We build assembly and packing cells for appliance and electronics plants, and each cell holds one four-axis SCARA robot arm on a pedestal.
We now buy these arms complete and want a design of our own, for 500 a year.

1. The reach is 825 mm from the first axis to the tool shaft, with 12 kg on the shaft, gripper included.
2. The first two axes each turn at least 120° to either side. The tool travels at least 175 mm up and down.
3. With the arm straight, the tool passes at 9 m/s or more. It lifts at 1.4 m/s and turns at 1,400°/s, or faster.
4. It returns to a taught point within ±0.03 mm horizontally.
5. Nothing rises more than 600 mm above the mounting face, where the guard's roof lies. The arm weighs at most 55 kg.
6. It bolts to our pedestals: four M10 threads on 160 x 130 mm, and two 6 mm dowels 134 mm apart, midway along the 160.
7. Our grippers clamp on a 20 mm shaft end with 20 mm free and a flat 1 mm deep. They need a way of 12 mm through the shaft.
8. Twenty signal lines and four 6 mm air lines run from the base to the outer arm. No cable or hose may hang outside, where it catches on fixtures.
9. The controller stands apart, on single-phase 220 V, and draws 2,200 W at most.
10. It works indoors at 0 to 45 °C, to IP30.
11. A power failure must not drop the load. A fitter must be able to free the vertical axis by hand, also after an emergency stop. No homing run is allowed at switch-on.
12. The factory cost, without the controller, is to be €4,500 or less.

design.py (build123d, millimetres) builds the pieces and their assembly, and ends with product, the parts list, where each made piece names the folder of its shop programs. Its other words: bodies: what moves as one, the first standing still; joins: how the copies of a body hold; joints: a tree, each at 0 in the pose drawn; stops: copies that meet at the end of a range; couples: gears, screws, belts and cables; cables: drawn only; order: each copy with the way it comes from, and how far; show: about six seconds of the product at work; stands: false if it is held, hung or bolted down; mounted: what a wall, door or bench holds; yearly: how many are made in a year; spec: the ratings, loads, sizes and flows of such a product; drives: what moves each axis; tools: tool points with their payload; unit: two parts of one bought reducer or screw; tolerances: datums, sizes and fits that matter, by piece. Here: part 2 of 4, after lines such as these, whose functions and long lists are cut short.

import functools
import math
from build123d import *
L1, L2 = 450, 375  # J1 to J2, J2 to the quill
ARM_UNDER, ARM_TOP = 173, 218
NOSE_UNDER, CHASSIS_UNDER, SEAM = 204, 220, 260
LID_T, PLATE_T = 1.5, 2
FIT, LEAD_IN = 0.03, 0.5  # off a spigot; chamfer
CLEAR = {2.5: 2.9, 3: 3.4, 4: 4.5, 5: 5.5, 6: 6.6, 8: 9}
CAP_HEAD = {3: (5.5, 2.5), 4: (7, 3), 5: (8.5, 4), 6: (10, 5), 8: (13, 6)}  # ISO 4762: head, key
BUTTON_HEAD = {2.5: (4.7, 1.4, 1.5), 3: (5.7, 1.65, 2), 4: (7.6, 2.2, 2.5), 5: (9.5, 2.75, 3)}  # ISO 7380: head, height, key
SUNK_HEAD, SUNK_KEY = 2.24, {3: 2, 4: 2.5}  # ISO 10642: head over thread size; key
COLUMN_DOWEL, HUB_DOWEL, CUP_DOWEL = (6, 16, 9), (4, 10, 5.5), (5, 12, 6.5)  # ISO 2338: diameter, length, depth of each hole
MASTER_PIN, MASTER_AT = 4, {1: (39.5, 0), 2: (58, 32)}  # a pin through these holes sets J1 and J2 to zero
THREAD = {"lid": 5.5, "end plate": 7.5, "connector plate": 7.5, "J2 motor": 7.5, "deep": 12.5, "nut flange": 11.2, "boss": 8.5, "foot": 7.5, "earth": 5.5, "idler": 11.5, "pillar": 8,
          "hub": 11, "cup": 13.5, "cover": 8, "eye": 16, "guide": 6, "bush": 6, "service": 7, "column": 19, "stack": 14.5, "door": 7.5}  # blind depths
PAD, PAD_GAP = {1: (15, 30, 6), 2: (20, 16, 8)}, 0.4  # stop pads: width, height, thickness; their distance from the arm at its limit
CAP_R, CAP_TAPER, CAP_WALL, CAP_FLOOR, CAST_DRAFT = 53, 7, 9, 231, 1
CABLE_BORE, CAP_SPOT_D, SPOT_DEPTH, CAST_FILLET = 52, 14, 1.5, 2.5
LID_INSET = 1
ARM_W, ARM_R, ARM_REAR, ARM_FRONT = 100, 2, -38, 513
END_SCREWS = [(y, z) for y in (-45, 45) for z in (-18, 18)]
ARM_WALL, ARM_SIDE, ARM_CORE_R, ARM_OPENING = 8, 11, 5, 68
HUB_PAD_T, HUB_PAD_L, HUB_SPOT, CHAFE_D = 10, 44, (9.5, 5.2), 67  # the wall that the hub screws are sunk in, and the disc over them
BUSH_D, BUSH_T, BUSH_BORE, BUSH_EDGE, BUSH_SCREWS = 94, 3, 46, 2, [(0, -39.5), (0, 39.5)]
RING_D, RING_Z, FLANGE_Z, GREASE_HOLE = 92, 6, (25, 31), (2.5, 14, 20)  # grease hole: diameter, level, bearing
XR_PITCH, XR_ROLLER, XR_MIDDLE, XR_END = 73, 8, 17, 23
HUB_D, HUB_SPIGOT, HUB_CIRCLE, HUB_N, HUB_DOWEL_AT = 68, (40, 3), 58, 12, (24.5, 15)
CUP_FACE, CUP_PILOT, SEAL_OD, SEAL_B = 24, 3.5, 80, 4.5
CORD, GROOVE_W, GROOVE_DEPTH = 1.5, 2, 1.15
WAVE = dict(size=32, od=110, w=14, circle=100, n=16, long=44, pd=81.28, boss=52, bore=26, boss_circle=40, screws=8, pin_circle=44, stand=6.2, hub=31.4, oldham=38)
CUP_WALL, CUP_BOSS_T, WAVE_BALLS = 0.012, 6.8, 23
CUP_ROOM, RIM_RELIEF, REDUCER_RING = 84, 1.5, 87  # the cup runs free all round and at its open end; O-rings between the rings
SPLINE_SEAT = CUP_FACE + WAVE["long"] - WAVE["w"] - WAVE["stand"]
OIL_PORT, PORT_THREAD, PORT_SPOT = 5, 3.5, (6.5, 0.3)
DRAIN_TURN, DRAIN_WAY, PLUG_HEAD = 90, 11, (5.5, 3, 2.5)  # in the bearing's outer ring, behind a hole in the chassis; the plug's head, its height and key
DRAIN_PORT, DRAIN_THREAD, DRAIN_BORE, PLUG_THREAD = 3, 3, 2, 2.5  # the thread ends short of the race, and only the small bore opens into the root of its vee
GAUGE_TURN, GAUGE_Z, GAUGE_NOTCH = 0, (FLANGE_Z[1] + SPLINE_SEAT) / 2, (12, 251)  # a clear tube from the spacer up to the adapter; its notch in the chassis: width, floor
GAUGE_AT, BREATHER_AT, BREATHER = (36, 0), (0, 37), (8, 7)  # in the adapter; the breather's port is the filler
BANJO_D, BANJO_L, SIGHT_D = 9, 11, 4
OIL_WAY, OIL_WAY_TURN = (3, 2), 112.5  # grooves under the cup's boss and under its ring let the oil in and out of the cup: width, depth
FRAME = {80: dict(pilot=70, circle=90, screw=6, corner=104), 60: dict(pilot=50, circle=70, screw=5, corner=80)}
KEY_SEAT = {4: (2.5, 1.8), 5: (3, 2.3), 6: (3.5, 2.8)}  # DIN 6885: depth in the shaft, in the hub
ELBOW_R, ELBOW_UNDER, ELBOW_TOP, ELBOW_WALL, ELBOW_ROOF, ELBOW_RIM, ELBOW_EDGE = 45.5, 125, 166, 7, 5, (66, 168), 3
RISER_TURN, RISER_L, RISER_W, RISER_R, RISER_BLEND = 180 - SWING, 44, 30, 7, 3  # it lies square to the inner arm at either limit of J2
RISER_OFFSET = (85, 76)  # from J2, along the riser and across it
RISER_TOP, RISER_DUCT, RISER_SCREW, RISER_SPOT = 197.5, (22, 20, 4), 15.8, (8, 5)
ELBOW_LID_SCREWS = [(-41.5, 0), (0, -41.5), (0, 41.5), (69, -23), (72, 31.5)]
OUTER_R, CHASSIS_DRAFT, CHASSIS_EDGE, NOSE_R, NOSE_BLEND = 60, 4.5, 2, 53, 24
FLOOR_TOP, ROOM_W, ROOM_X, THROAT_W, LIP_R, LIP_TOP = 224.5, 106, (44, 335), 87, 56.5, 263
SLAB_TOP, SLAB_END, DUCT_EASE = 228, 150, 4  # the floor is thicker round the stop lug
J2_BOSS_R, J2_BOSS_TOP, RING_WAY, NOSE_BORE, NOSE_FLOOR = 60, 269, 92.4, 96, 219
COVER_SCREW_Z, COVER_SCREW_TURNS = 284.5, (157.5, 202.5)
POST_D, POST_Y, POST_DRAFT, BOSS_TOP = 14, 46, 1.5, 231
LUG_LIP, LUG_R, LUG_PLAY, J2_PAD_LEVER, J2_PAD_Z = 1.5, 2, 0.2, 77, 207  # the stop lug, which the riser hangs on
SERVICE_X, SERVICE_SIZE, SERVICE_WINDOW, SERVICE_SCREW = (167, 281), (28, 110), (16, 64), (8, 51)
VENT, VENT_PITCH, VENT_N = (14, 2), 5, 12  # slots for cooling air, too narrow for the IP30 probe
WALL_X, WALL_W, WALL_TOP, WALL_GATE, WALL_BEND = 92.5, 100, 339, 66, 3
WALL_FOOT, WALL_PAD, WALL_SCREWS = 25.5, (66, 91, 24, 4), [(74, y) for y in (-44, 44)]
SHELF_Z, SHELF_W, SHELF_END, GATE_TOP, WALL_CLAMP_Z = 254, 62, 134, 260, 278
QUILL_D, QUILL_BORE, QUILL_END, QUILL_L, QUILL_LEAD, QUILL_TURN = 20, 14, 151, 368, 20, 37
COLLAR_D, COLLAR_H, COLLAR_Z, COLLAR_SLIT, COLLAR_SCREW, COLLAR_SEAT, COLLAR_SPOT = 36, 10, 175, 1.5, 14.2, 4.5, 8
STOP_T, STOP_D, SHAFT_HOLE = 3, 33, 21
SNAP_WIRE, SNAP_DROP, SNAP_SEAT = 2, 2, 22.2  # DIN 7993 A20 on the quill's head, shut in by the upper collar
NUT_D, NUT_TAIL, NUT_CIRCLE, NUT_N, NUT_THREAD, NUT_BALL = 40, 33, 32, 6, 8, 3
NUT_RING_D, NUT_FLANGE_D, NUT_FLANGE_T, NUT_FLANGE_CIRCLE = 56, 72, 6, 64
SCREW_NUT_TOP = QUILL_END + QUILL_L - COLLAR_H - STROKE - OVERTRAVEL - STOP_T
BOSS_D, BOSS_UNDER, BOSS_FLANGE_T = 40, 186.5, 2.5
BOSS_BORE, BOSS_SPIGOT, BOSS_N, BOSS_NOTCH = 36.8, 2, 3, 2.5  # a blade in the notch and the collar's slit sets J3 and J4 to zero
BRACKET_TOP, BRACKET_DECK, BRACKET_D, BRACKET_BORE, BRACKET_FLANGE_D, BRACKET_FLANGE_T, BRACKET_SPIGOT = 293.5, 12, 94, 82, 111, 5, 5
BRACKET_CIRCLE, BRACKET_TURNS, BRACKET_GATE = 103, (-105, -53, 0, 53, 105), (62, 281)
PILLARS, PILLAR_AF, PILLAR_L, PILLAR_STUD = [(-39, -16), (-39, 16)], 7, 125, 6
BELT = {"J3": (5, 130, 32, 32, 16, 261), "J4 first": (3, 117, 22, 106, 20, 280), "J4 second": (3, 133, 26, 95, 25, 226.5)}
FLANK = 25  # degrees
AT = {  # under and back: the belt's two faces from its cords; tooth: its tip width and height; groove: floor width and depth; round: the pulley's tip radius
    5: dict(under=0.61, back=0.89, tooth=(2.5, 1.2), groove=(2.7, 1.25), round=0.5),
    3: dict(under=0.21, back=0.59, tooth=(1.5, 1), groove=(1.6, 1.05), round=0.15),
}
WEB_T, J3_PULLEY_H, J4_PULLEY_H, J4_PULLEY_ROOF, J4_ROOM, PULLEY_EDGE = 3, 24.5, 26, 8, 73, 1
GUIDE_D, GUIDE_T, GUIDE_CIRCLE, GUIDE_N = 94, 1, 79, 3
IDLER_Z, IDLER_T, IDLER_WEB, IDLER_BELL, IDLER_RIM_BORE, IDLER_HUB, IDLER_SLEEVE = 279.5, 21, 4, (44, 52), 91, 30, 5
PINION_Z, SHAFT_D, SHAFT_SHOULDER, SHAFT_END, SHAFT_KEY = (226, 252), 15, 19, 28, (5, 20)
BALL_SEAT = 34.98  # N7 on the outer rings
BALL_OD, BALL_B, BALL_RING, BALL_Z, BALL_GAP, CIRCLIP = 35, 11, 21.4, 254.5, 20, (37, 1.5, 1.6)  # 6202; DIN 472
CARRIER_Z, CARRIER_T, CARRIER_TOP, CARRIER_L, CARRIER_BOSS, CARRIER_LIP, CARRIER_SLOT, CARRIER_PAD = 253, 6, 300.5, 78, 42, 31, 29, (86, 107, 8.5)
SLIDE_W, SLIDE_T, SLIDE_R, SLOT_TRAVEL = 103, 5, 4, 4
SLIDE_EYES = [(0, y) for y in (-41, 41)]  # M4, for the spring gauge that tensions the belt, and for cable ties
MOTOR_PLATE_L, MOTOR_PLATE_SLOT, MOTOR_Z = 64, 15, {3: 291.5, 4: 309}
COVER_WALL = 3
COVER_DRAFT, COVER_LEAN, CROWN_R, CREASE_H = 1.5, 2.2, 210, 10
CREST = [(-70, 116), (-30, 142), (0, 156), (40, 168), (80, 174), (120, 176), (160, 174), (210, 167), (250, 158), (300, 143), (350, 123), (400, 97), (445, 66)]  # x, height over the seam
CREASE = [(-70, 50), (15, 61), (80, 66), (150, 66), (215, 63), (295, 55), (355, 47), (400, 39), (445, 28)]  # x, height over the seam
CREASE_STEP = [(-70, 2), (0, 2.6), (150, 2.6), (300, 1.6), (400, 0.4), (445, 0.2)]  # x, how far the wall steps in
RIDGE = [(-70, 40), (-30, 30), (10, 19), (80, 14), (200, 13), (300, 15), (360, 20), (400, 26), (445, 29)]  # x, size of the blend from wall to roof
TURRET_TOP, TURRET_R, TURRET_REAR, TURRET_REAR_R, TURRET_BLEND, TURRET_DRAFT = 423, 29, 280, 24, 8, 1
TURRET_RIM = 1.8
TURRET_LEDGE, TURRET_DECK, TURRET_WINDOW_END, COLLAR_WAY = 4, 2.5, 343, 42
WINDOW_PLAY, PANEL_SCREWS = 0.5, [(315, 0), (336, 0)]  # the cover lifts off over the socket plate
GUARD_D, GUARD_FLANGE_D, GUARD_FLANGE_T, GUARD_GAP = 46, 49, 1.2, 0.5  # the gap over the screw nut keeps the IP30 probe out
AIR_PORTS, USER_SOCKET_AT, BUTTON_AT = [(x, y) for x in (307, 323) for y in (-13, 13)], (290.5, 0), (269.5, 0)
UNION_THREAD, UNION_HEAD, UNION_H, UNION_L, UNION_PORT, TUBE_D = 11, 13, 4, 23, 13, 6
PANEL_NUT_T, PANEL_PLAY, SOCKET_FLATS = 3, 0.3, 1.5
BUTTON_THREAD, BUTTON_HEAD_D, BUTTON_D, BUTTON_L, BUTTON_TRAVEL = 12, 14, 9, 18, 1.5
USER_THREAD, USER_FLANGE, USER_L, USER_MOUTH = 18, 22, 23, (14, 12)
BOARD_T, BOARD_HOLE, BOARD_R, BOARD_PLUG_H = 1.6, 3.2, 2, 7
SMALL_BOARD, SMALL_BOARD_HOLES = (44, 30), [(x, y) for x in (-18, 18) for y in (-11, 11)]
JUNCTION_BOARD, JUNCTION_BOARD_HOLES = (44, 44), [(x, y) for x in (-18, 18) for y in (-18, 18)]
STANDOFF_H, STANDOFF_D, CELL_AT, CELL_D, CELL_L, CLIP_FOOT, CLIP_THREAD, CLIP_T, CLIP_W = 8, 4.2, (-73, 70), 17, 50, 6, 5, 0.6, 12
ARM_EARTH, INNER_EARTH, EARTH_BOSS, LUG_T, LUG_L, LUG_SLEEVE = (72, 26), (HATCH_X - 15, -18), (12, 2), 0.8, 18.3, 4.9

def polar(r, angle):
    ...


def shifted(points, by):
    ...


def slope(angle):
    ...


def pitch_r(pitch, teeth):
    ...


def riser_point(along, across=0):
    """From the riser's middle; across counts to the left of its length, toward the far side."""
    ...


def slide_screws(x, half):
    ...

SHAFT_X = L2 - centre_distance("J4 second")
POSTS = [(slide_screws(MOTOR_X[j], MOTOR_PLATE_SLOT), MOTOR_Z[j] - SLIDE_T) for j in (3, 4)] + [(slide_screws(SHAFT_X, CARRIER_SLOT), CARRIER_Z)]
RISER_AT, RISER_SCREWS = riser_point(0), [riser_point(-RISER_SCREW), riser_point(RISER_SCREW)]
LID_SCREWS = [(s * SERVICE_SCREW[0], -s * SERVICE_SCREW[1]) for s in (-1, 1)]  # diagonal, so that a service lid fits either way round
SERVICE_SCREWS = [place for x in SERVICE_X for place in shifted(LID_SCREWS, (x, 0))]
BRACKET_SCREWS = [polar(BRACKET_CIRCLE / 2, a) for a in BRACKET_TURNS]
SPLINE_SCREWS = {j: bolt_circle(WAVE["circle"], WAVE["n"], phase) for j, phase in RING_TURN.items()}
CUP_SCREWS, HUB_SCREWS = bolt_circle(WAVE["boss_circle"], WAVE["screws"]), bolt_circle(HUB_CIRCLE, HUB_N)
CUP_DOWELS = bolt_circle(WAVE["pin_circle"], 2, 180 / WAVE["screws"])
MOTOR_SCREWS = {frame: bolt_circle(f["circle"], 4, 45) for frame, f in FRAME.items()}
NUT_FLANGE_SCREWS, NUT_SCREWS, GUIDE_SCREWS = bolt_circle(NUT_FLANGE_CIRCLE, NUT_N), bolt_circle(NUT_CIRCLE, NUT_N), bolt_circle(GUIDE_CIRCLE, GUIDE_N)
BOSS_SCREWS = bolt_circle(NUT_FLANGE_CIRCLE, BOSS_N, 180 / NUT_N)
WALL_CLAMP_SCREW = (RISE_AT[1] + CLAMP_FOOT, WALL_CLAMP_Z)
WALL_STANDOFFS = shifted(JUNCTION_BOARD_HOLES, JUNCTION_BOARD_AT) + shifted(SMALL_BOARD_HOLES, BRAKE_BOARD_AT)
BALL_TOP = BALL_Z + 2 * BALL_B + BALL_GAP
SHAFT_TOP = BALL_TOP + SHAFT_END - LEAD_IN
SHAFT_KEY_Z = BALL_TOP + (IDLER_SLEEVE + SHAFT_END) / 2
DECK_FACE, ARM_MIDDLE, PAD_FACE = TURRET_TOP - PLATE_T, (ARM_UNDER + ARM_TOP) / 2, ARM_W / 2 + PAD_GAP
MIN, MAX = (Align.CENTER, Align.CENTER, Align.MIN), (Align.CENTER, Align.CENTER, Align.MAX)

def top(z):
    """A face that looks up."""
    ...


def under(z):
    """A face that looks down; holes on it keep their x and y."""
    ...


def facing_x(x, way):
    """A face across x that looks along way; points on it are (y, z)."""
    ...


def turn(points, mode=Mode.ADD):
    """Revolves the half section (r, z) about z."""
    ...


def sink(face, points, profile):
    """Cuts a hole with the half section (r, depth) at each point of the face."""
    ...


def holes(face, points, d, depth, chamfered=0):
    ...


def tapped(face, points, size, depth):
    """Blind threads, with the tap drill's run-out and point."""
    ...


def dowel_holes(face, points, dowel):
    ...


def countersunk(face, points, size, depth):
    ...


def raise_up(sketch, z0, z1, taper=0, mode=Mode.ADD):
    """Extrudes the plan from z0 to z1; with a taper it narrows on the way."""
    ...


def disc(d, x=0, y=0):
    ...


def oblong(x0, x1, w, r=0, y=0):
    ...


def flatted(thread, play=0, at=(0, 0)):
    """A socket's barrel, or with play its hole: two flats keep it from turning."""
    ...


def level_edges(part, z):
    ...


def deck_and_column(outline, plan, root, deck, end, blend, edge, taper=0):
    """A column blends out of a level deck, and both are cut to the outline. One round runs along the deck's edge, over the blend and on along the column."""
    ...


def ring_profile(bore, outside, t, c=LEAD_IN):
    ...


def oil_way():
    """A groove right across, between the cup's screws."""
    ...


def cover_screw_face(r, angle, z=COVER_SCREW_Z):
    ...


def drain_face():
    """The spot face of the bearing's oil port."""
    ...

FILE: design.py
def make_chafe_disc():
    """Covers the hub screws under the twisting harness."""
    with BuildPart() as cover:
        turn([(0, 0), (CHAFE_D / 2, 0), (CHAFE_D / 2, PLATE_T / 2), (CHAFE_D / 2 - PLATE_T / 2, PLATE_T), (0, PLATE_T)])
        countersunk(top(PLATE_T), [(0, 0)], 3, PLATE_T)
    return cover.part


def make_pad(j):
    """A stop pad, with its glued face on z = 0."""
    with BuildPart() as pad:
        raise_up(oblong(-PAD[j][0] / 2, PAD[j][0] / 2, PAD[j][1]), 0, PAD[j][2])
    return pad.part


def make_arm_end_plate():
    with BuildPart() as plate:
        raise_up(oblong(-ARM_W / 2, ARM_W / 2, ARM_TOP - ARM_UNDER, ARM_R), 0, PLATE_T)
        countersunk(top(PLATE_T), END_SCREWS, 3, PLATE_T)
    return plate.part


def bush_profile():
    bore, spigot, e = BUSH_BORE / 2, ARM_OPENING / 2 - 0.1, BUSH_EDGE
    return [(bore, e - ARM_WALL), (bore + e, -ARM_WALL), (spigot - LEAD_IN, -ARM_WALL), (spigot, LEAD_IN - ARM_WALL), (spigot, 0), (BUSH_D / 2, 0), (BUSH_D / 2, BUSH_T), (bore + e, BUSH_T), (bore, BUSH_T - e)]


def make_cable_bush():
    with BuildPart() as bush:
        turn(bush_profile())
        countersunk(top(BUSH_T), BUSH_SCREWS, 3, BUSH_T)
        holes(top(BUSH_T), [MASTER_AT[1]], CLEAR[4], BUSH_T)
    return bush.part


# ======== Elbow cable housing

def wrapped(circles):
    """The outline of a band round circles (x, y, r), listed anticlockwise."""
    def on(circle, angle):
        return shifted([polar(circle[2], angle)], circle)[0]

    leaves = [math.degrees(math.atan2(b[1] - a[1], b[0] - a[0]) - math.acos((a[2] - b[2]) / math.hypot(b[0] - a[0], b[1] - a[1]))) for a, b in zip(circles, circles[1:] + circles[:1])]
    with BuildSketch() as plan:
        with BuildLine():
            for k, circle in enumerate(circles):
                a0, a1 = leaves[k - 1], leaves[k]
                ThreePointArc(on(circle, a0), on(circle, a0 + (a1 - a0) % 360 / 2), on(circle, a1))
                Line(on(circle, a1), on(circles[(k + 1) % len(circles)], a1))
        make_face()
    return plan.sketch


def riser_rectangle(length, width, r):
    with BuildSketch() as plan:
        with Locations(RISER_AT):
            RectangleRounded(length, width, r, rotation=RISER_TURN)
    return plan.sketch


def riser_block(along, across, r):
    """A plan square to the riser, between two distances from J2 along it and two across it."""
    with BuildSketch() as plan:
        with Locations(riser_point(sum(along) / 2 - RISER_OFFSET[0], RISER_OFFSET[1] - sum(across) / 2)):
            RectangleRounded(along[1] - along[0], across[1] - across[0], r, rotation=RISER_TURN)
    return plan.sketch


def riser_corner(inset):
    """The riser's two inner faces; the plan runs out past its outer ones."""
    return riser_block((RISER_OFFSET[0] - RISER_L / 2 + inset, RISER_OFFSET[0] + RISER_L), (RISER_OFFSET[1] - RISER_W / 2 + inset, RISER_OFFSET[1] + RISER_W), RISER_R - inset)


def elbow_plan(inset=0):
    r = max(RISER_R - inset, 3)
    u, v = RISER_L / 2 - inset - r, RISER_W / 2 - inset - r
    return wrapped([(0, 0, ELBOW_R - inset), *((*riser_point(a, b), r) for a, b in ((-u, -v), (u, -v), (u, v)))])


def elbow_body(stock=0):
    rim, head, inset = ELBOW_UNDER - stock, RISER_TOP + stock, (ELBOW_TOP - ELBOW_UNDER) * slope(CAST_DRAFT)
    with BuildPart() as outline:
        raise_up(elbow_plan(-stock * slope(CAST_DRAFT)), rim, head, CAST_DRAFT)
    with BuildPart() as housing:
        add(deck_and_column(outline.part, riser_corner(inset), rim, ELBOW_TOP, head, RISER_BLEND, ELBOW_EDGE, CAST_DRAFT))
        raise_up(disc(ELBOW_RIM[0]), ELBOW_TOP, ELBOW_RIM[1], 15)
    return housing.part


def elbow_room(stock=0):
    with BuildPart() as room:
        raise_up(elbow_plan(ELBOW_WALL), ELBOW_UNDER - 6 * stock, ELBOW_TOP - ELBOW_ROOF)
        fillet(level_edges(room.part, ELBOW_TOP - ELBOW_ROOF), CAST_FILLET)
        raise_up(riser_rectangle(*RISER_DUCT), ELBOW_UNDER - 6 * stock, RISER_TOP + 6 * stock)
        loft([Pos(x, 0, z) * riser_rectangle(*RISER_DUCT) for x, z in ((-DUCT_EASE, ELBOW_TOP - ELBOW_ROOF), (0, ELBOW_TOP))])  # eases the edge that the harness bends round
        raise_up(disc(CABLE_BORE), ELBOW_UNDER, ELBOW_RIM[1] + 6 * stock)
    return room.part


def make_elbow_housing():
    with BuildPart() as housing:
        add(elbow_body())
        add(elbow_room(), mode=Mode.SUBTRACT)
        tapped(top(RISER_TOP), RISER_SCREWS, 4, THREAD["deep"])
        tapped(under(ELBOW_UNDER), ELBOW_LID_SCREWS, 2.5, THREAD["lid"])
    return housing.part


def make_elbow_lid():
    with BuildPart() as lid:
        raise_up(elbow_plan(LID_INSET / 2), 0, LID_T)
        holes(top(LID_T), ELBOW_LID_SCREWS, CLEAR[2.5], LID_T)
    return lid.part


# ======== Outer arm

def outer_plan(r=OUTER_R):
    with BuildSketch() as plan:
        with Locations((L2 / 2, 0)):
            SlotCenterToCenter(L2, 2 * r)
    return plan.sketch


@functools.cache
def chassis_shell():
    """The tub up to the seam, with the nose that hangs below it."""
    with BuildPart() as tub:
        raise_up(outer_plan(), SEAM, NOSE_UNDER, CHASSIS_DRAFT)
        with BuildSketch(Plane.XZ.moved(Location((L2, 0, 0)))):
            with BuildLine():
                Polyline((NOSE_R + NOSE_BLEND, CHASSIS_UNDER), (2 * L2, CHASSIS_UNDER), (2 * L2, NOSE_UNDER - 1), (NOSE_R, NOSE_UNDER - 1), (NOSE_R, NOSE_UNDER))
                TangentArc((NOSE_R + NOSE_BLEND, CHASSIS_UNDER), (NOSE_R, NOSE_UNDER), tangent=(-1, 0))
            make_face()
        revolve(axis=Axis((L2, 0, 0), (0, 0, 1)), mode=Mode.SUBTRACT)
        flanks = [f for f in tub.faces() if f.bounding_box().max.Z > SEAM - 1 and f.bounding_box().min.Z < SEAM - 1]
        fillet([e for f in flanks for e in f.edges() if e.bounding_box().max.Z < CHASSIS_UNDER + 1], CHASSIS_EDGE)
    return tub.part


def lug_plan(grow=0):
    """The stop lug: flush with the riser in front, and out to the two pads behind."""
    inset, seat = (RISER_TOP - ELBOW_UNDER) * slope(CAST_DRAFT) - grow, PAD_FACE + PAD[2][2] - grow
    ends = RISER_OFFSET[0] + RISER_L / 2 - inset, RISER_OFFSET[1] + RISER_W / 2 - inset
    corners = [(seat, seat, LUG_R + grow), (seat, ends[1], LUG_R + grow), (*ends, RISER_R - inset), (ends[0], seat, RISER_R - inset)]
    centres = [(u + (r if u == seat else -r), v + (r if v == seat else -r), r) for u, v, r in corners]
    return wrapped([(*riser_point(u - RISER_OFFSET[0], RISER_OFFSET[1] - v), r) for u, v, r in centres])


def riser_seat():
    """The step under the lug that locates the riser; it runs out in front."""
    return riser_corner((RISER_TOP - LUG_LIP - ELBOW_UNDER) * slope(CAST_DRAFT) - LUG_PLAY)


def j2_pad_face(side):
    """The seat of a stop pad on the lug."""
    along, behind = Vector(*polar(1, side * RISER_TURN)), Vector(*polar(1, side * (RISER_TURN - 90)))
    return Plane(along * J2_PAD_LEVER + behind * (PAD_FACE + PAD[2][2]) + Vector(0, 0, J2_PAD_Z), along, -behind)


def duct_mouth():
    """The duct widens to the rear where the harness bends out of it."""
    length, width, r = RISER_DUCT
    return riser_block((RISER_OFFSET[0] - length / 2 - DUCT_EASE, RISER_OFFSET[0] + length / 2), (RISER_OFFSET[1] - width / 2, RISER_OFFSET[1] + width / 2), r)


def chassis_room(stock=0):
    """The inside of the tub, open upward, less the low bosses that stand in it."""
    with BuildPart() as room:
        raise_up(oblong(*ROOM_X, ROOM_W, 8), LIP_TOP + 2 * stock, FLOOR_TOP, POST_DRAFT)
        fillet(level_edges(room.part, FLOOR_TOP), CAST_FILLET)
        raise_up(oblong(0, SLAB_END, 2 * OUTER_R), FLOOR_TOP, SLAB_TOP, 30, Mode.SUBTRACT)
        raise_up(disc(2 * J2_BOSS_R), FLOOR_TOP, LIP_TOP + 2 * stock, POST_DRAFT, Mode.SUBTRACT)
        raise_up(oblong(ROOM_X[1] - 20, L2, THROAT_W), LIP_TOP + 2 * stock, FLOOR_TOP, POST_DRAFT)
        raise_up(disc(NOSE_BORE - 1.5 * stock, L2), LIP_TOP + 2 * stock, NOSE_FLOOR + stock, POST_DRAFT if stock else 0)
        for plan in (disc(POST_D, *ARM_EARTH), *(oblong(*WALL_PAD, y) for _, y in WALL_SCREWS)):
            raise_up(plan, FLOOR_TOP, BOSS_TOP + stock, POST_DRAFT, Mode.SUBTRACT)
        for points, z in POSTS:  # webs that tie the posts to the walls
            for x, y in points:
                raise_up(oblong(x - POST_D / 2 + 1, x + POST_D / 2 - 1, POST_D, y=y + math.copysign(POST_D / 2, y)), FLOOR_TOP, min(z + stock, LIP_TOP), mode=Mode.SUBTRACT)
    return room.part


def carrier_pad():
    return oblong(SHAFT_X - CARRIER_PAD[0] / 2, SHAFT_X + CARRIER_PAD[0] / 2, *CARRIER_PAD[1:])


def posts(stock=0):
    for points, z in POSTS:
        with Locations(*[(x, y, z + stock) for x, y in points]):
            Cone(POST_D / 2 + (z + stock - FLOOR_TOP) * slope(CAST_DRAFT), POST_D / 2, z + stock - FLOOR_TOP, align=MAX)


def gauge_notch():
    return Rot(0, 0, GAUGE_TURN) * oblong(WAVE["od"] / 2 - GAUGE_NOTCH[0], J2_BOSS_R + GAUGE_NOTCH[0], GAUGE_NOTCH[0], GAUGE_NOTCH[0] / 2 - LEAD_IN)


def drain_way():
    return cover_screw_face(OUTER_R, DRAIN_TURN, ARM_TOP + XR_MIDDLE)


def make_chassis():
    seat = ARM_TOP + FLANGE_Z[0]
    with BuildPart() as chassis:
        add(chassis_shell())
        raise_up(outer_plan(LIP_R), SEAM, LIP_TOP)  # the lip that locates the cover
        add(chassis_room(), mode=Mode.SUBTRACT)
        raise_up(disc(2 * LIP_R), LIP_TOP, J2_BOSS_TOP)
        raise_up(lug_plan(), RISER_TOP - LUG_LIP, CHASSIS_UNDER)
        posts()
        # J2: one bore centres bearing, spacer and circular spline
        holes(under(CHASSIS_UNDER), [(0, 0)], RING_WAY, seat - CHASSIS_UNDER)
        holes(top(J2_BOSS_TOP), [(0, 0)], WAVE["od"], J2_BOSS_TOP - seat, LEAD_IN)
        tapped(top(seat), SPLINE_SCREWS[2], 4, THREAD["stack"])
        raise_up(gauge_notch(), GAUGE_NOTCH[1], J2_BOSS_TOP, mode=Mode.SUBTRACT)
        holes(drain_way(), [(0, 0)], DRAIN_WAY, OUTER_R / 2)
        holes(under(CHASSIS_UNDER), [MASTER_AT[2]], MASTER_PIN, SLAB_TOP - CHASSIS_UNDER)
        # Nose: spline nut, quill boss and nut bracket
        holes(top(LIP_TOP), [(L2, 0)], NOSE_BORE, 1, LEAD_IN)
        holes(top(NOSE_FLOOR), [(L2, 0)], NUT_RING_D, NOSE_FLOOR - NOSE_UNDER, LEAD_IN)
        tapped(top(NOSE_FLOOR), shifted(NUT_FLANGE_SCREWS, (L2, 0)), 4, THREAD["nut flange"])
        tapped(under(NOSE_UNDER), shifted(BOSS_SCREWS, (L2, 0)), 3, THREAD["boss"])
        tapped(top(LIP_TOP), shifted(BRACKET_SCREWS, (L2, 0)), 4, THREAD["deep"])
        # Posts and bosses
        raise_up(carrier_pad(), CARRIER_Z, LIP_TOP, mode=Mode.SUBTRACT)
        for points, z in POSTS:
            tapped(top(z), points, 5, THREAD["deep"])
        tapped(top(BOSS_TOP), [*WALL_SCREWS, ARM_EARTH], 4, THREAD["foot"])
        # Floor: riser seat and duct, service windows
        raise_up(riser_seat(), RISER_TOP - LUG_LIP, RISER_TOP, mode=Mode.SUBTRACT)
        raise_up(riser_rectangle(*RISER_DUCT), RISER_TOP, SLAB_TOP, mode=Mode.SUBTRACT)
        raise_up(duct_mouth(), SLAB_TOP - RISER_SPOT[1], SLAB_TOP, mode=Mode.SUBTRACT)
        holes(top(SLAB_TOP), RISER_SCREWS, *RISER_SPOT)
        holes(under(RISER_TOP), RISER_SCREWS, CLEAR[4], SLAB_TOP - RISER_TOP)
        for x in SERVICE_X:
            raise_up(oblong(x - SERVICE_WINDOW[0] / 2, x + SERVICE_WINDOW[0] / 2, SERVICE_WINDOW[1], 6), CHASSIS_UNDER, FLOOR_TOP, mode=Mode.SUBTRACT)
        tapped(under(CHASSIS_UNDER), SERVICE_SCREWS, 2.5, THREAD["service"])
    return chassis.part


def bent_leg(x0, z0, x1, z1, width):
    """Sheet that comes down at x0 from z0 and is bent level, to end at x1; x0 and z1 are its outer faces."""
    way = math.copysign(PLATE_T, x1 - x0)
    with BuildSketch(Plane.XZ) as section:
        Polygon((x0, z0), (x0, z1), (x1, z1), (x1, z1 + PLATE_T), (x0 + way, z1 + PLATE_T), (x0 + way, z0), align=None)
        for corner, r in (((x0, z1), WALL_BEND + PLATE_T), ((x0 + way, z1 + PLATE_T), WALL_BEND)):
            fillet(section.vertices().sort_by_distance(corner)[0], r)
    extrude(section.sketch, amount=width / 2, both=True)


def make_harness_bracket():
    """Stands between the harness and the J3 pulley, with a shelf under the pulley, and carries a clamp and two boards."""
    rear = facing_x(WALL_X, -1)
    with BuildPart() as bracket:
        bent_leg(WALL_X + PLATE_T, WALL_TOP, WALL_X - WALL_FOOT, BOSS_TOP, WALL_W)
        raise_up(oblong(0, SHELF_END, WALL_GATE), BOSS_TOP, GATE_TOP, mode=Mode.SUBTRACT)
        bent_leg(WALL_X, WALL_TOP, SHELF_END, SHELF_Z, SHELF_W)
        fillet(bracket.edges().filter_by(Axis.X).group_by(Axis.Z)[-1], SLIDE_R)
        holes(under(BOSS_TOP), WALL_SCREWS, CLEAR[4], PLATE_T)
        holes(rear, [WALL_CLAMP_SCREW], CLEAR[4], PLATE_T)
        holes(rear, WALL_STANDOFFS, STANDOFF_D, PLATE_T)
    return bracket.part


def make_service_lid():
    with BuildPart() as lid:
        raise_up(oblong(-SERVICE_SIZE[0] / 2, SERVICE_SIZE[0] / 2, SERVICE_SIZE[1], 2), 0, LID_T)
        holes(top(LID_T), LID_SCREWS, CLEAR[2.5], LID_T)
        with BuildSketch():
            with GridLocations(0, VENT_PITCH, 1, VENT_N):
                SlotOverall(*VENT)
        extrude(amount=LID_T, mode=Mode.SUBTRACT)
    return lid.part


def slotted_plan(length, half):
    """A plate that spans the chassis and slides along it to tension a belt."""
    with BuildSketch() as plan:
        RectangleRounded(length, SLIDE_W, SLIDE_R)
        with Locations(*slide_screws(0, half)):
            SlotCenterToCenter(SLOT_TRAVEL, CLEAR[5], mode=Mode.SUBTRACT)
    return plan.sketch


def make_motor_plate():
    with BuildPart() as plate:
        raise_up(slotted_plan(MOTOR_PLATE_L, MOTOR_PLATE_SLOT), 0, SLIDE_T)
        holes(top(SLIDE_T), [(0, 0)], FRAME[60]["pilot"] + 0.3, SLIDE_T)
        holes(top(SLIDE_T), MOTOR_SCREWS[60], 5, SLIDE_T)
        holes(top(SLIDE_T), SLIDE_EYES, 4, SLIDE_T)
    return plate.part


def make_countershaft_housing():
    with BuildPart() as housing:
        raise_up(slotted_plan(CARRIER_L, CARRIER_SLOT), CARRIER_Z, CARRIER_Z + CARRIER_T)
        raise_up(disc(CARRIER_BOSS), CARRIER_Z, CARRIER_TOP)
        holes(top(CARRIER_TOP), [(0, 0)], BALL_SEAT, CARRIER_TOP - BALL_Z, LEAD_IN)
        holes(top(CARRIER_TOP), [(0, 0)], CARRIER_LIP, CARRIER_TOP - CARRIER_Z)
        holes(under(BALL_TOP), [(0, 0)], CIRCLIP[0], CIRCLIP[2])
        holes(under(CARRIER_Z), SLIDE_EYES, CLEAR[4], CARRIER_T)
    return housing.part


def tip_r(pitch, teeth):
    return pitch_r(pitch, teeth) - AT[pitch]["under"]


def groove_width(pitch):
    """The width, on the pitch line, of the hob's tooth."""
    floor, depth = AT[pitch]["groove"]
    return floor + 2 * (depth + AT[pitch]["under"]) * slope(FLANK)


def groove_half_angle(pitch, teeth, r):
    """Half the angle of a hobbed groove at the radius r."""
    circle, flank = pitch_r(pitch, teeth), math.radians(FLANK)
    roll = math.acos(min(1, circle * math.cos(flank) / r))
    return math.degrees(groove_width(pitch) / (2 * circle) - math.tan(flank) + flank + math.tan(roll) - roll)


def toothed_plan(pitch, teeth):
    """An AT pulley: flared grooves with rounded edges, the first toward +x."""
    tip, root = tip_r(pitch, teeth), tip_r(pitch, teeth) - AT[pitch]["groove"][1]
    with BuildSketch() as plan:
        Polygon(*[polar(r, 360 * k / teeth + side * groove_half_angle(pitch, teeth, r)) for k in range(teeth) for r, side in ((tip, -1), (root, -1), (root, 1), (tip, 1))], align=None)
        fillet([v for v in plan.vertices() if math.hypot(v.X, v.Y) > (tip + root) / 2], AT[pitch]["round"])
    return plan.sketch


def key_seat(d, width, length, z):
    """A DIN 6885 seat in a shaft, toward +x."""
    with BuildSketch(facing_x(d / 2 - KEY_SEAT[width][0], 1)) as outline:
        with Locations((0, z)):
            SlotOverall(length, width, rotation=90)
    extrude(outline.sketch, amount=width, mode=Mode.SUBTRACT)


def keyed_bore(d, width, z0, z1):
    raise_up(disc(d), z0, z1, mode=Mode.SUBTRACT)
    raise_up(oblong(0, d / 2 + KEY_SEAT[width][1], width), z0, z1, mode=Mode.SUBTRACT)


def countershaft_profile():
    (z0, z1), tip, r = PINION_Z, tip_r(BELT["J4 second"][0], BELT["J4 second"][2]), SHAFT_D / 2
    return [(0, z0), (tip, z0), (tip, z1), (SHAFT_SHOULDER / 2, z1), (SHAFT_SHOULDER / 2, BALL_Z), (r, BALL_Z), (r, SHAFT_TOP - LEAD_IN), (r - LEAD_IN, SHAFT_TOP), (0, SHAFT_TOP)]


def make_countershaft():
    pitch, _, teeth = BELT["J4 second"][:3]
    with BuildPart() as shaft:
        raise_up(toothed_plan(pitch, teeth), *PINION_Z)
        turn([(0, PINION_Z[1]), *countershaft_profile()[3:]])
        key_seat(SHAFT_D, *SHAFT_KEY, SHAFT_KEY_Z)
        tapped(top(SHAFT_TOP), [(0, 0)], 5, THREAD["idler"])
    return shaft.part


def idler_profile():
    """A bell over the countershaft's upper bearing, so that the belt pulls in line with it. Its hub stands on a steel sleeve."""
    tip, bore, hub, room, (inner, outer) = tip_r(BELT["J4 first"][0], BELT["J4 first"][3]), SHAFT_D / 2, IDLER_HUB / 2, IDLER_RIM_BORE / 2, (d / 2 for d in IDLER_BELL)
    ceiling, head, rim = BALL_TOP + IDLER_SLEEVE, BALL_TOP + SHAFT_END, IDLER_Z + IDLER_T
    return [(bore, ceiling + LEAD_IN), (bore + LEAD_IN, ceiling), (inner, ceiling), (inner, rim - IDLER_WEB), (room, rim - IDLER_WEB), (room, IDLER_Z), (tip, IDLER_Z), (tip, rim),
            (outer, rim), (outer, ceiling + IDLER_WEB), (hub, ceiling + IDLER_WEB), (hub, head), (bore, head)]


def make_idler_pulley():
    pitch, _, _, teeth = BELT["J4 first"][:4]
    profile, rim = idler_profile(), IDLER_Z + IDLER_T
    with BuildPart() as pulley:
        raise_up(toothed_plan(pitch, teeth), IDLER_Z, rim)
        holes(under(IDLER_Z), [(0, 0)], IDLER_RIM_BORE, IDLER_T)
        turn([*profile[:5], (IDLER_RIM_BORE / 2, rim), *profile[8:]])
        keyed_bore(SHAFT_D, SHAFT_KEY[0], BALL_TOP, BALL_TOP + SHAFT_END)
    return pulley.part


def make_j3_nut_pulley():
    """A cup; z = 0 is the outer face of its web, where the teeth are chamfered to take the belt."""
    pitch, _, _, teeth = BELT["J3"][:4]
    tip = tip_r(pitch, teeth)
    with BuildPart() as pulley:
        raise_up(toothed_plan(pitch, teeth), 0, J3_PULLEY_H)
        turn([(tip - PULLEY_EDGE, 0), (tip + PULLEY_EDGE, 0), (tip + PULLEY_EDGE, 2 * PULLEY_EDGE)], Mode.SUBTRACT)
        holes(top(J3_PULLEY_H), [(0, 0)], NUT_D, J3_PULLEY_H - WEB_T, LEAD_IN)
        holes(under(0), [(0, 0)], SHAFT_HOLE, WEB_T)
        countersunk(under(0), NUT_SCREWS, 4, WEB_T)
    return pulley.part


def make_j4_nut_pulley():
    """A cup, with a guide ring screwed to each end; z = 0 is the outer face of its web."""
    pitch, _, _, teeth = BELT["J4 second"][:4]
    with BuildPart() as pulley:
        raise_up(toothed_plan(pitch, teeth), 0, J4_PULLEY_H)
        holes(top(J4_PULLEY_H), [(0, 0)], J4_ROOM, J4_PULLEY_H - J4_PULLEY_ROOF)
        holes(top(J4_PULLEY_ROOF), [(0, 0)], NUT_D, J4_PULLEY_ROOF - WEB_T, LEAD_IN)
        holes(under(0), [(0, 0)], SHAFT_HOLE, WEB_T)
        countersunk(under(0), NUT_SCREWS, 4, WEB_T)
        for face in (under(0), top(J4_PULLEY_H)):
            tapped(face, GUIDE_SCREWS, 2.5, THREAD["guide"])
    return pulley.part


def make_guide_ring():
    with BuildPart() as ring:
        raise_up(disc(GUIDE_D), 0, GUIDE_T)
        holes(under(0), [(0, 0)], J4_ROOM, GUIDE_T)
        holes(under(0), GUIDE_SCREWS, CLEAR[2.5], GUIDE_T)
    return ring.part

def bracket_profile():
    c, seat, room, spigot, rim, wall = LEAD_IN, NUT_RING_D / 2, BRACKET_BORE / 2, (NOSE_BORE - FIT) / 2, BRACKET_FLANGE_D / 2, BRACKET_D / 2
    foot, flange, deck = LIP_TOP - BRACKET_SPIGOT, LIP_TOP + BRACKET_FLANGE_T, BRACKET_TOP - BRACKET_DECK
    return [(room, foot), (spigot - c, foot), (spigot, foot + c), (spigot, LIP_TOP), (rim, LIP_TOP), (rim, flange), (wall, flange), (wall, BRACKET_TOP - c), (wall - c, BRACKET_TOP),
            (seat + c, BRACKET_TOP), (seat, BRACKET_TOP - c), (seat, deck), (room, deck)]


def make_nut_bracket():
    with BuildPart() as bracket:
        turn(bracket_profile())
        raise_up(oblong(-BRACKET_FLANGE_D, 0, BRACKET_GATE[0]), LIP_TOP - BRACKET_SPIGOT, BRACKET_GATE[1], mode=Mode.SUBTRACT)  # way for the J3 belt
        holes(under(LIP_TOP), BRACKET_SCREWS, CLEAR[4], BRACKET_FLANGE_T)
        holes(top(BRACKET_TOP), NUT_FLANGE_SCREWS, 4, BRACKET_DECK)
        tapped(top(BRACKET_TOP), PILLARS, 4, THREAD["pillar"])
    return bracket.part


def boss_profile():
    c, body, spigot, rim, flange = LEAD_IN, BOSS_D / 2, (NUT_RING_D - FIT) / 2, NUT_FLANGE_D / 2, NOSE_UNDER - BOSS_FLANGE_T
    return [(BOSS_BORE / 2, BOSS_UNDER), (body - c, BOSS_UNDER), (body, BOSS_UNDER + c), (body, flange), (rim, flange), (rim, NOSE_UNDER), (spigot, NOSE_UNDER),
            (spigot, NOSE_UNDER + BOSS_SPIGOT - c), (spigot - c, NOSE_UNDER + BOSS_SPIGOT), (BOSS_BORE / 2, NOSE_UNDER + BOSS_SPIGOT)]


def make_quill_boss():
    with BuildPart() as boss:
        turn(boss_profile())
        holes(top(NOSE_UNDER), BOSS_SCREWS, CLEAR[3], BOSS_FLANGE_T)
        raise_up(Rot(0, 0, QUILL_TURN) * oblong(0, BOSS_D, COLLAR_SLIT), BOSS_UNDER, BOSS_UNDER + BOSS_NOTCH, mode=Mode.SUBTRACT)
    return boss.part


def collar_face(y):
    """A face across the clamp screw."""
    return Plane((COLLAR_SCREW, y, COLLAR_H / 2), (1, 0, 0), (0, -1, 0))


def collar_profile():
    seat = COLLAR_H - SNAP_DROP - SNAP_WIRE / 2
    return [*ring_profile(QUILL_D, COLLAR_D, COLLAR_H)[:6], (SNAP_SEAT / 2, COLLAR_H), (SNAP_SEAT / 2, seat), (QUILL_D / 2, seat)]


def make_stop_collar():
    with BuildPart() as collar:
        turn(collar_profile())
        raise_up(oblong(0, COLLAR_D, COLLAR_SLIT), 0, COLLAR_H, mode=Mode.SUBTRACT)
        holes(collar_face(-COLLAR_D / 2), [(0, 0)], COLLAR_SPOT, COLLAR_D / 2 - COLLAR_SEAT)
        holes(collar_face(-COLLAR_SEAT), [(0, 0)], CLEAR[4], COLLAR_SEAT)
        holes(collar_face(0), [(0, 0)], 4, COLLAR_D / 2)
    return collar.part


# ======== Cover

def fair(table, x):
    """The height at x of a fair curve through the table's points."""
    k = max(0, min(len(table) - 2, sum(px <= x for px, _ in table) - 1))

    def rate(i):
        (xa, ya), (xb, yb) = table[max(i - 1, 0)], table[min(i + 1, len(table) - 1)]
        return (yb - ya) / (xb - xa)

    (x0, y0), (x1, y1) = table[k], table[k + 1]
    t, h = (x - x0) / (x1 - x0), x1 - x0
    return (1 + 2 * t) * (1 - t) ** 2 * y0 + t * (1 - t) ** 2 * h * rate(k) + t * t * (3 - 2 * t) * y1 + t * t * (t - 1) * h * rate(k + 1)


def roof(x, y, wall):
    """Height of the cover's roof over the seam, a wall further in."""
    steep = math.hypot(fair(CREST, x + 0.5) - fair(CREST, x - 0.5), y / CROWN_R)
    return fair(CREST, x) - y * y / (2 * CROWN_R) - wall * math.hypot(1, steep)


def cover_rib(x0, angle, wall):
    """Points up the cover from the rim at this place and bearing: band, crease, upper wall, ridge, and the ridge's end on the roof."""
    c, s = polar(1, angle)
    x_rim = x0 + OUTER_R * c
    low = fair(CREASE, x_rim) - wall * 0.15
    r_low = OUTER_R - wall - low * slope(COVER_DRAFT)
    high, r_high = low + CREASE_H, r_low - CREASE_H * slope(COVER_DRAFT) - fair(CREASE_STEP, x_rim)
    lean, corner = slope(COVER_LEAN), high
    for _ in range(8):
        r_corner = r_high - (corner - high) * lean
        corner = roof(x0 + r_corner * c, r_corner * s, wall)
    blend = fair(RIDGE, x_rim) - 0.7 * wall
    down = min(blend * 1.2, 0.85 * (corner - high))
    r_in = r_corner - blend
    arc = [(r_corner + down * lean, corner - down), (r_corner, corner), (r_in, roof(x0 + r_in * c, r_in * s, wall))]
    ridge = [tuple((1 - t) ** 2 * a + 2 * t * (1 - t) * b + t * t * d for a, b, d in zip(*arc)) for t in (0, 0.05, 0.15, 0.3, 0.5, 0.75, 1)]
    return [Vector(x0 + r * c, r * s, SEAM + h) for r, h in [(OUTER_R - wall, 0), (r_low, low), (r_high, high), *ridge]]


@functools.cache
def cover_hump(wall=0):
    """The cover without its turret, as a solid; with a wall, the room inside it."""
    ends, sides = range(-90, 90, 10), [L2 * (1 - math.cos(math.pi * k / 18)) / 2 for k in range(18)]
    places = [(L2, a) for a in ends] + [(L2 - x, 90) for x in sides] + [(0, 180 + a) for a in ends] + [(x, 270) for x in sides]
    places = places[45:] + places[:45]
    ribs = [cover_rib(x, a, wall) for x, a in places]
    steps = [0]
    for a, b in zip(ribs, ribs[1:] + ribs[:1]):
        steps.append(steps[-1] + (b[0] - a[0]).length)
    top_x = max(CREST, key=lambda p: p[1])[0]
    rings = [list(ring) for ring in zip(*ribs)]
    eaves = rings[-1]
    for f in (0.95, 0.87, 0.76, 0.62, 0.47, 0.32, 0.19, 0.1, 0.05, 0.02):  # the roof closes toward its highest point
        rings.append([Vector(x := top_x + (p.X - top_x) * f, y := p.Y * f ** 0.7, SEAM + roof(*((x, y) if f > 0.02 else (top_x, 0)), wall)) for p in eaves])
    wires = [Wire([Edge.make_spline(ring, periodic=True, parameters=steps)]) for ring in rings]
    bands = [Shell.make_loft(wires[:4], ruled=True), Shell.make_loft(wires[3:])]
    return Solid(Shell([face for band in bands for face in band.faces()] + [Face(wires[0]), Face(wires[-1])])).fix()


def turret_plan(inset=0):
    """The turret's outline: round about the quill, narrowing to the rear."""
    a = math.degrees(math.asin((TURRET_R - TURRET_REAR_R) / (L2 - TURRET_REAR)))
    (fx, fy), (rx, ry) = polar(TURRET_R - inset, 90 + a), polar(TURRET_REAR_R - inset, 90 + a)
    with BuildSketch() as plan:
        with BuildLine():
            ThreePointArc((L2 + fx, -fy), (L2 + TURRET_R - inset, 0), (L2 + fx, fy))
            Line((L2 + fx, fy), (TURRET_REAR + rx, ry))
            ThreePointArc((TURRET_REAR + rx, ry), (TURRET_REAR - TURRET_REAR_R + inset, 0), (TURRET_REAR + rx, -ry))
            Line((TURRET_REAR + rx, -ry), (L2 + fx, -fy))
        make_face()
    return plan.sketch


@functools.cache
def cover_body(wall=0):
    """Hump and turret, blended; with a wall, the room inside."""
    below, above = 110, 25
    with BuildPart() as body:
        add(cover_hump(wall))
        loft([Pos(0, 0, TURRET_TOP + h) * turret_plan(wall + h * slope(TURRET_DRAFT)) for h in (-below, above)])
        boxes = [(e, e.bounding_box()) for e in body.edges().filter_by(GeomType.BSPLINE)]
        fillet([e for e, box in boxes if box.min.X > TURRET_REAR - 2 * TURRET_REAR_R and box.min.Z > TURRET_TOP - below and box.max.Z < TURRET_TOP + 5], TURRET_BLEND + wall)
        raise_up(oblong(TURRET_REAR - TURRET_REAR_R - 2 * TURRET_BLEND, L2 + OUTER_R, 2 * OUTER_R) & turret_plan(wall - TURRET_BLEND), TURRET_TOP - (TURRET_DECK + PLATE_T if wall else 0), TURRET_TOP + 2 * above, mode=Mode.SUBTRACT)
    return body.part


def window_plan(play=0):
    with BuildSketch() as window:
        add(turret_plan(TURRET_LEDGE + play))
        add(oblong(0, TURRET_WINDOW_END - play, 2 * OUTER_R), mode=Mode.INTERSECT)
        fillet(window.vertices().group_by(Axis.X)[-1], COVER_WALL - play)
    return window.sketch


def deck_openings():
    """The ways through the turret's deck: for the socket plate and the quill guard."""
    return [window_plan(), disc(GUARD_D + PANEL_PLAY, L2)]


def guard_seat():
    return disc(GUARD_FLANGE_D + PANEL_PLAY, L2)


def make_cover():
    with BuildPart() as cover:
        add(cover_body())
        add(cover_body(COVER_WALL), mode=Mode.SUBTRACT)
        raise_up(turret_plan(TURRET_RIM), DECK_FACE, TURRET_TOP + 1, mode=Mode.SUBTRACT)  # the panel's recess
        raise_up(guard_seat(), DECK_FACE - GUARD_FLANGE_T, DECK_FACE, mode=Mode.SUBTRACT)
        for opening in deck_openings():
            raise_up(opening, DECK_FACE - COVER_WALL, TURRET_TOP, mode=Mode.SUBTRACT)
        for a in COVER_SCREW_TURNS:
            holes(cover_screw_face(OUTER_R + 1, a), [(0, 0)], CLEAR[4], 3 * COVER_WALL)
    return cover.part


def guard_profile():
    c, bore, r, rim, low, flange = LEAD_IN, COLLAR_WAY / 2, GUARD_D / 2, GUARD_FLANGE_D / 2, SCREW_NUT_TOP + GUARD_GAP, DECK_FACE - GUARD_FLANGE_T
    return [(bore, low), (r - c, low), (r, low + c), (r, flange), (rim, flange), (rim, DECK_FACE), (bore, DECK_FACE)]


def make_quill_guard():
    """The well that the upper collar sinks into; it keeps fingers and dropped parts from the belts."""
    with BuildPart() as guard:
        turn(guard_profile())
    return guard.part


def make_socket_plate():
    """Stays on its pillars with all its tubes and leads when the cover comes off."""
    face = top(TURRET_DECK)
    with BuildPart() as plate:
        raise_up(window_plan(WINDOW_PLAY), 0, TURRET_DECK)
        holes(face, shifted(PILLARS, (L2, 0)), CLEAR[4], TURRET_DECK)
        holes(face, PANEL_SCREWS, 3, TURRET_DECK)
        holes(face, AIR_PORTS, UNION_THREAD + PANEL_PLAY, TURRET_DECK)
        holes(face, [BUTTON_AT], BUTTON_THREAD + PANEL_PLAY, TURRET_DECK)
        raise_up(flatted(USER_THREAD, PANEL_PLAY, USER_SOCKET_AT), 0, TURRET_DECK, mode=Mode.SUBTRACT)
    return plate.part


def make_user_panel():
    """Holds cover and quill guard down, and passes over the heads that stand on the socket plate."""
    with BuildPart() as panel:
        raise_up(turret_plan(TURRET_RIM + 0.4), 0, PLATE_T)
        holes(top(PLATE_T), [(L2, 0)], COLLAR_WAY, PLATE_T)
        countersunk(top(PLATE_T), PANEL_SCREWS, 3, PLATE_T)
        for points, head in ((shifted(PILLARS, (L2, 0)), BUTTON_HEAD[4][0]), (AIR_PORTS, UNION_HEAD), ([BUTTON_AT], BUTTON_HEAD_D), ([USER_SOCKET_AT], USER_FLANGE)):
            holes(top(PLATE_T), points, head + 2 * WINDOW_PLAY, PLATE_T)
    return panel.part


# ======== Circuit boards

def make_board(size, mounting):
    with BuildPart() as board:
        raise_up(oblong(-size[0] / 2, size[0] / 2, size[1], BOARD_R), 0, BOARD_T)
        holes(under(0), mounting, BOARD_HOLE, BOARD_T)
    return board.part


def make_battery_board():
    return make_board(SMALL_BOARD, SMALL_BOARD_HOLES)


def make_brake_board():
    return make_board(SMALL_BOARD, SMALL_BOARD_HOLES)


def make_junction_board():
    return make_board(JUNCTION_BOARD, JUNCTION_BOARD_HOLES)


# ======== Bought parts: fasteners

def hexagon(across_flats):
    with BuildSketch() as plan:
        RegularPolygon(across_flats / 2, 6, major_radius=False)
    return plan.sketch


@functools.cache
def make_screw(name):
    """A socket screw by its designation: cap (ISO4762), button (ISO7380), countersunk (ISO10642) or set screw (ISO4026)."""
    standard, sizes = name.split(" M")
    size, length = map(float, sizes.split("x"))
    r, point = size / 2, 0.12 * size
    if standard == "ISO4762":
        (head, socket), high = CAP_HEAD[size], size
        upper = [(r, 0), (head / 2, 0), (head / 2, 0.9 * high), (0.45 * head, high)]
    elif standard == "ISO7380":
        head, high, socket = BUTTON_HEAD[size]
        upper = [(r, 0), (head / 2, 0), (head / 2, 0.15 * high), (0.45 * head, 0.4 * high), (0.35 * head, 0.75 * high), (0.22 * head, high)]
    elif standard == "ISO10642":
        head, high, socket = SUNK_HEAD * size, 0, SUNK_KEY[size]
        upper = [(r, r - head / 2), (head / 2, 0)]
    else:
        high, socket, upper = 0, r, [(r, 0)]
    with BuildPart() as screw:
        turn([(0, -length), (r - point, -length), (r, point - length), *upper, (0, high)])
        raise_up(hexagon(socket), high - 0.5 * size, high, mode=Mode.SUBTRACT)
    return screw.part


def make_ring(bore, outside, t):
    """A washer, spacer or sleeve."""
    with BuildPart() as ring:
        turn([(bore / 2, 0), (outside / 2, 0), (outside / 2, t), (bore / 2, t)])
    return ring.part


def make_nut(thread, across_flats, t=PANEL_NUT_T):
    with BuildPart() as nut:
        raise_up(hexagon(across_flats), 0, t)
        holes(top(t), [(0, 0)], thread, t)
    return nut.part


def make_dowel(d, length, _):
    r, c = d / 2, d / 10
    with BuildPart() as pin:
        turn([(0, 0), (r - c, 0), (r, c), (r, length - c), (r - c, length), (0, length)])
    return pin.part


def make_key(width, length):
    with BuildPart() as key:
        with BuildSketch():
            SlotOverall(length, width)
        extrude(amount=width)
        chamfer(level_edges(key.part, 0) + level_edges(key.part, width), 0.3 if width > 4 else 0.2)
    return key.part


def key_place(d, width, length, z):
    return Pos(d / 2 - KEY_SEAT[width][0], 0, z) * Rot(0, 90, 0)


def make_circlip():
    """DIN 472, sprung into its groove."""
    groove, t, _ = CIRCLIP
    with BuildPart() as clip:
        raise_up(disc(groove), 0, t)
        raise_up(disc(groove - 5.2, 0, -0.8), 0, t, mode=Mode.SUBTRACT)
        for side in (-1, 1):
            raise_up(disc(5.2, side * 5.8, 4 - groove / 2), 0, t)
            holes(top(t), [(side * 5.8, 4 - groove / 2)], 2.5, t)
        raise_up(oblong(-3.2, 3.2, groove / 2, y=-groove / 2), 0, t, mode=Mode.SUBTRACT)
    return clip.part


def make_snap_ring():
    with BuildPart() as ring:
        Torus(QUILL_D / 2, SNAP_WIRE / 2)
        raise_up(oblong(0, QUILL_D, 1.5 * SNAP_WIRE), -SNAP_WIRE, SNAP_WIRE, mode=Mode.SUBTRACT)
    return ring.part


def make_pillar():
    with BuildPart() as pillar:
        raise_up(hexagon(PILLAR_AF), 0, PILLAR_L)
        raise_up(disc(4), -PILLAR_STUD, 0)
        holes(top(PILLAR_L), [(0, 0)], 4, 2 * PILLAR_STUD)
    return pillar.part


# ======== Bought parts: bearings, seals and reducers

def make_inner_ring():
    """The solid output flange of the crossed roller bearing; the rollers are drawn as a ridge on it"""
    p, h, gap, c, land = XR_PITCH / 2, 0.7 * XR_ROLLER, 0.25, LEAD_IN, RING_Z + SEAL_B + LEAD_IN
    spigot, pilot, boss, end = (HUB_SPIGOT[0] - FIT) / 2, (WAVE["bore"] - FIT) / 2, WAVE["boss"] / 2, CUP_FACE + CUP_PILOT
    with BuildPart() as ring:
        turn([(0, -HUB_SPIGOT[1]), (spigot - c, -HUB_SPIGOT[1]), (spigot, c - HUB_SPIGOT[1]), (spigot, 0), (HUB_D / 2 - c, 0), (HUB_D / 2, c), (HUB_D / 2, land), (p - gap, land),
              (p - gap, XR_MIDDLE - h), (p, XR_MIDDLE - h), (p + h, XR_MIDDLE), (p, XR_MIDDLE + h), (p - gap, XR_MIDDLE + h), (p - gap, XR_END), (boss, XR_END), (boss, CUP_FACE),
              (pilot, CUP_FACE), (pilot, end - c), (pilot - c, end), (0, end)])
        holes(under(0), HUB_SCREWS, 5, THREAD["hub"])
        holes(top(CUP_FACE), CUP_SCREWS, 8, THREAD["cup"])
        dowel_holes(under(0), [polar(*HUB_DOWEL_AT)], HUB_DOWEL)
        dowel_holes(top(CUP_FACE), CUP_DOWELS, CUP_DOWEL)
        raise_up(oil_way(), CUP_FACE - OIL_WAY[1], end, mode=Mode.SUBTRACT)
    return ring.part


def make_outer_ring():
    p, h, c, r, rim, (low, high) = XR_PITCH / 2 + 0.25, 0.7 * XR_ROLLER, LEAD_IN, RING_D / 2, (WAVE["od"] - FIT) / 2, FLANGE_Z
    d, level, bearing = GREASE_HOLE
    with BuildPart() as ring:
        turn([(SEAL_OD / 2, RING_Z), (r - c, RING_Z), (r, RING_Z + c), (r, low), (rim - c, low), (rim, low + c), (rim, high - c), (rim - c, high), (CUP_ROOM / 2, high), (CUP_ROOM / 2, XR_END),
              (p, XR_END), (p, XR_MIDDLE + h), (p + h, XR_MIDDLE), (p, XR_MIDDLE - h), (p, RING_Z + SEAL_B), (SEAL_OD / 2, RING_Z + SEAL_B)])
        holes(top(high), SPLINE_SCREWS[1], CLEAR[4], high - low)
        holes(cover_screw_face(r, bearing, level), [(0, 0)], d, d / 2)  # down to its plug
        holes(drain_face().offset(PORT_SPOT[1]), [(0, 0)], *PORT_SPOT)
        holes(drain_face(), [(0, 0)], DRAIN_PORT, DRAIN_THREAD)
        holes(drain_face(), [(0, 0)], DRAIN_BORE, r - p)
    return ring.part


def make_oil_plug():
    head, high, socket = PLUG_HEAD
    with BuildPart() as plug:
        raise_up(disc(DRAIN_PORT), -PLUG_THREAD, 0)
        raise_up(disc(head), 0, high)
        raise_up(hexagon(socket), high - socket, high, mode=Mode.SUBTRACT)
    return plug.part


def make_breather():
    """Its membrane lies under the cap."""
    across, high = BREATHER
    with BuildPart() as breather:
        raise_up(disc(OIL_PORT), -PORT_THREAD, 0)
        raise_up(hexagon(across), 0, high / 2)
        raise_up(disc(across), high / 2, high)
        holes(under(-PORT_THREAD), [(0, 0)], OIL_PORT / 2, PORT_THREAD + high - 1)
        holes(facing_x(across / 2, 1), [(0, 3 * high / 4)], 1, across)
    return breather.part


def make_banjo():
    """A push-in elbow that swivels on its hollow screw; the tube leaves along +x."""
    port = facing_x(BANJO_L, 1)
    with BuildPart() as banjo:
        raise_up(disc(OIL_PORT), -PORT_THREAD, 0)
        raise_up(disc(BANJO_D), 0, BANJO_L)
        extrude(port * disc(BANJO_D - 1, 0, BANJO_L / 2), amount=-BANJO_L)
        holes(under(-PORT_THREAD), [(0, 0)], OIL_PORT / 2, PORT_THREAD + BANJO_L / 2 + 2)
        sink(port, [(0, BANJO_L / 2)], [(SIGHT_D / 2, 0), (SIGHT_D / 2, BANJO_D - 1), (1, BANJO_D - 1), (1, BANJO_L)])
        raise_up(hexagon(PLUG_HEAD[2]), BANJO_L - PLUG_HEAD[2], BANJO_L, mode=Mode.SUBTRACT)
    return banjo.part


def make_ball_ring(outer):
    with BuildPart() as ring:
        turn(ring_profile(BALL_RING + 0.1, BALL_OD, BALL_B, 0.3) if outer else ring_profile(SHAFT_D, BALL_RING, BALL_B, 0.3))
    return ring.part


def make_lip_seal():
    lip, rim = HUB_D / 2 - 0.2, SEAL_OD / 2
    with BuildPart() as seal:
        turn([(lip + 1, 0), (rim, 0), (rim, SEAL_B), (rim - 1, SEAL_B), (rim - 1, 1), (lip + 1.8, 1), (lip + 1, SEAL_B - 0.5), (lip, SEAL_B - 1)])
    return seal.part


def make_o_ring(bore):
    with BuildPart() as ring:
        Torus((bore + CORD) / 2, CORD / 2)
    return ring.part


def make_circular_spline():
    """The three parts of a strain wave set count z from the circular spline's seat; their fine teeth are drawn smooth"""
    with BuildPart() as ring:
        turn(ring_profile(1.002 * WAVE["pd"], WAVE["od"], WAVE["w"]))
        holes(top(WAVE["w"]), SPLINE_SCREWS[1], CLEAR[4], WAVE["w"])
    return ring.part


def make_flexspline():
    w = WAVE
    r, t, low, boss, bore = 0.4965 * w["pd"], CUP_WALL * w["pd"], CUP_FACE - SPLINE_SEAT, w["boss"] / 2, w["bore"] / 2
    with BuildPart() as cup:
        turn([(bore, low), (boss, low), (boss, low + t / 2), (r - 4 * t, low + t / 2), (r - t / 2, low + 4 * t), (r - t / 2, -t), (r, 0), (r, w["w"]), (r - 1.5 * t, w["w"]),
              (r - 1.5 * t, low + 4.5 * t), (r - 4.5 * t, low + 1.5 * t), (boss, low + 1.5 * t), (boss, low + CUP_BOSS_T), (bore, low + CUP_BOSS_T)])
        holes(under(low), CUP_SCREWS, CLEAR[8], CUP_BOSS_T)
        holes(under(low), CUP_DOWELS, CUP_DOWEL[0], CUP_BOSS_T)
    return cup.part
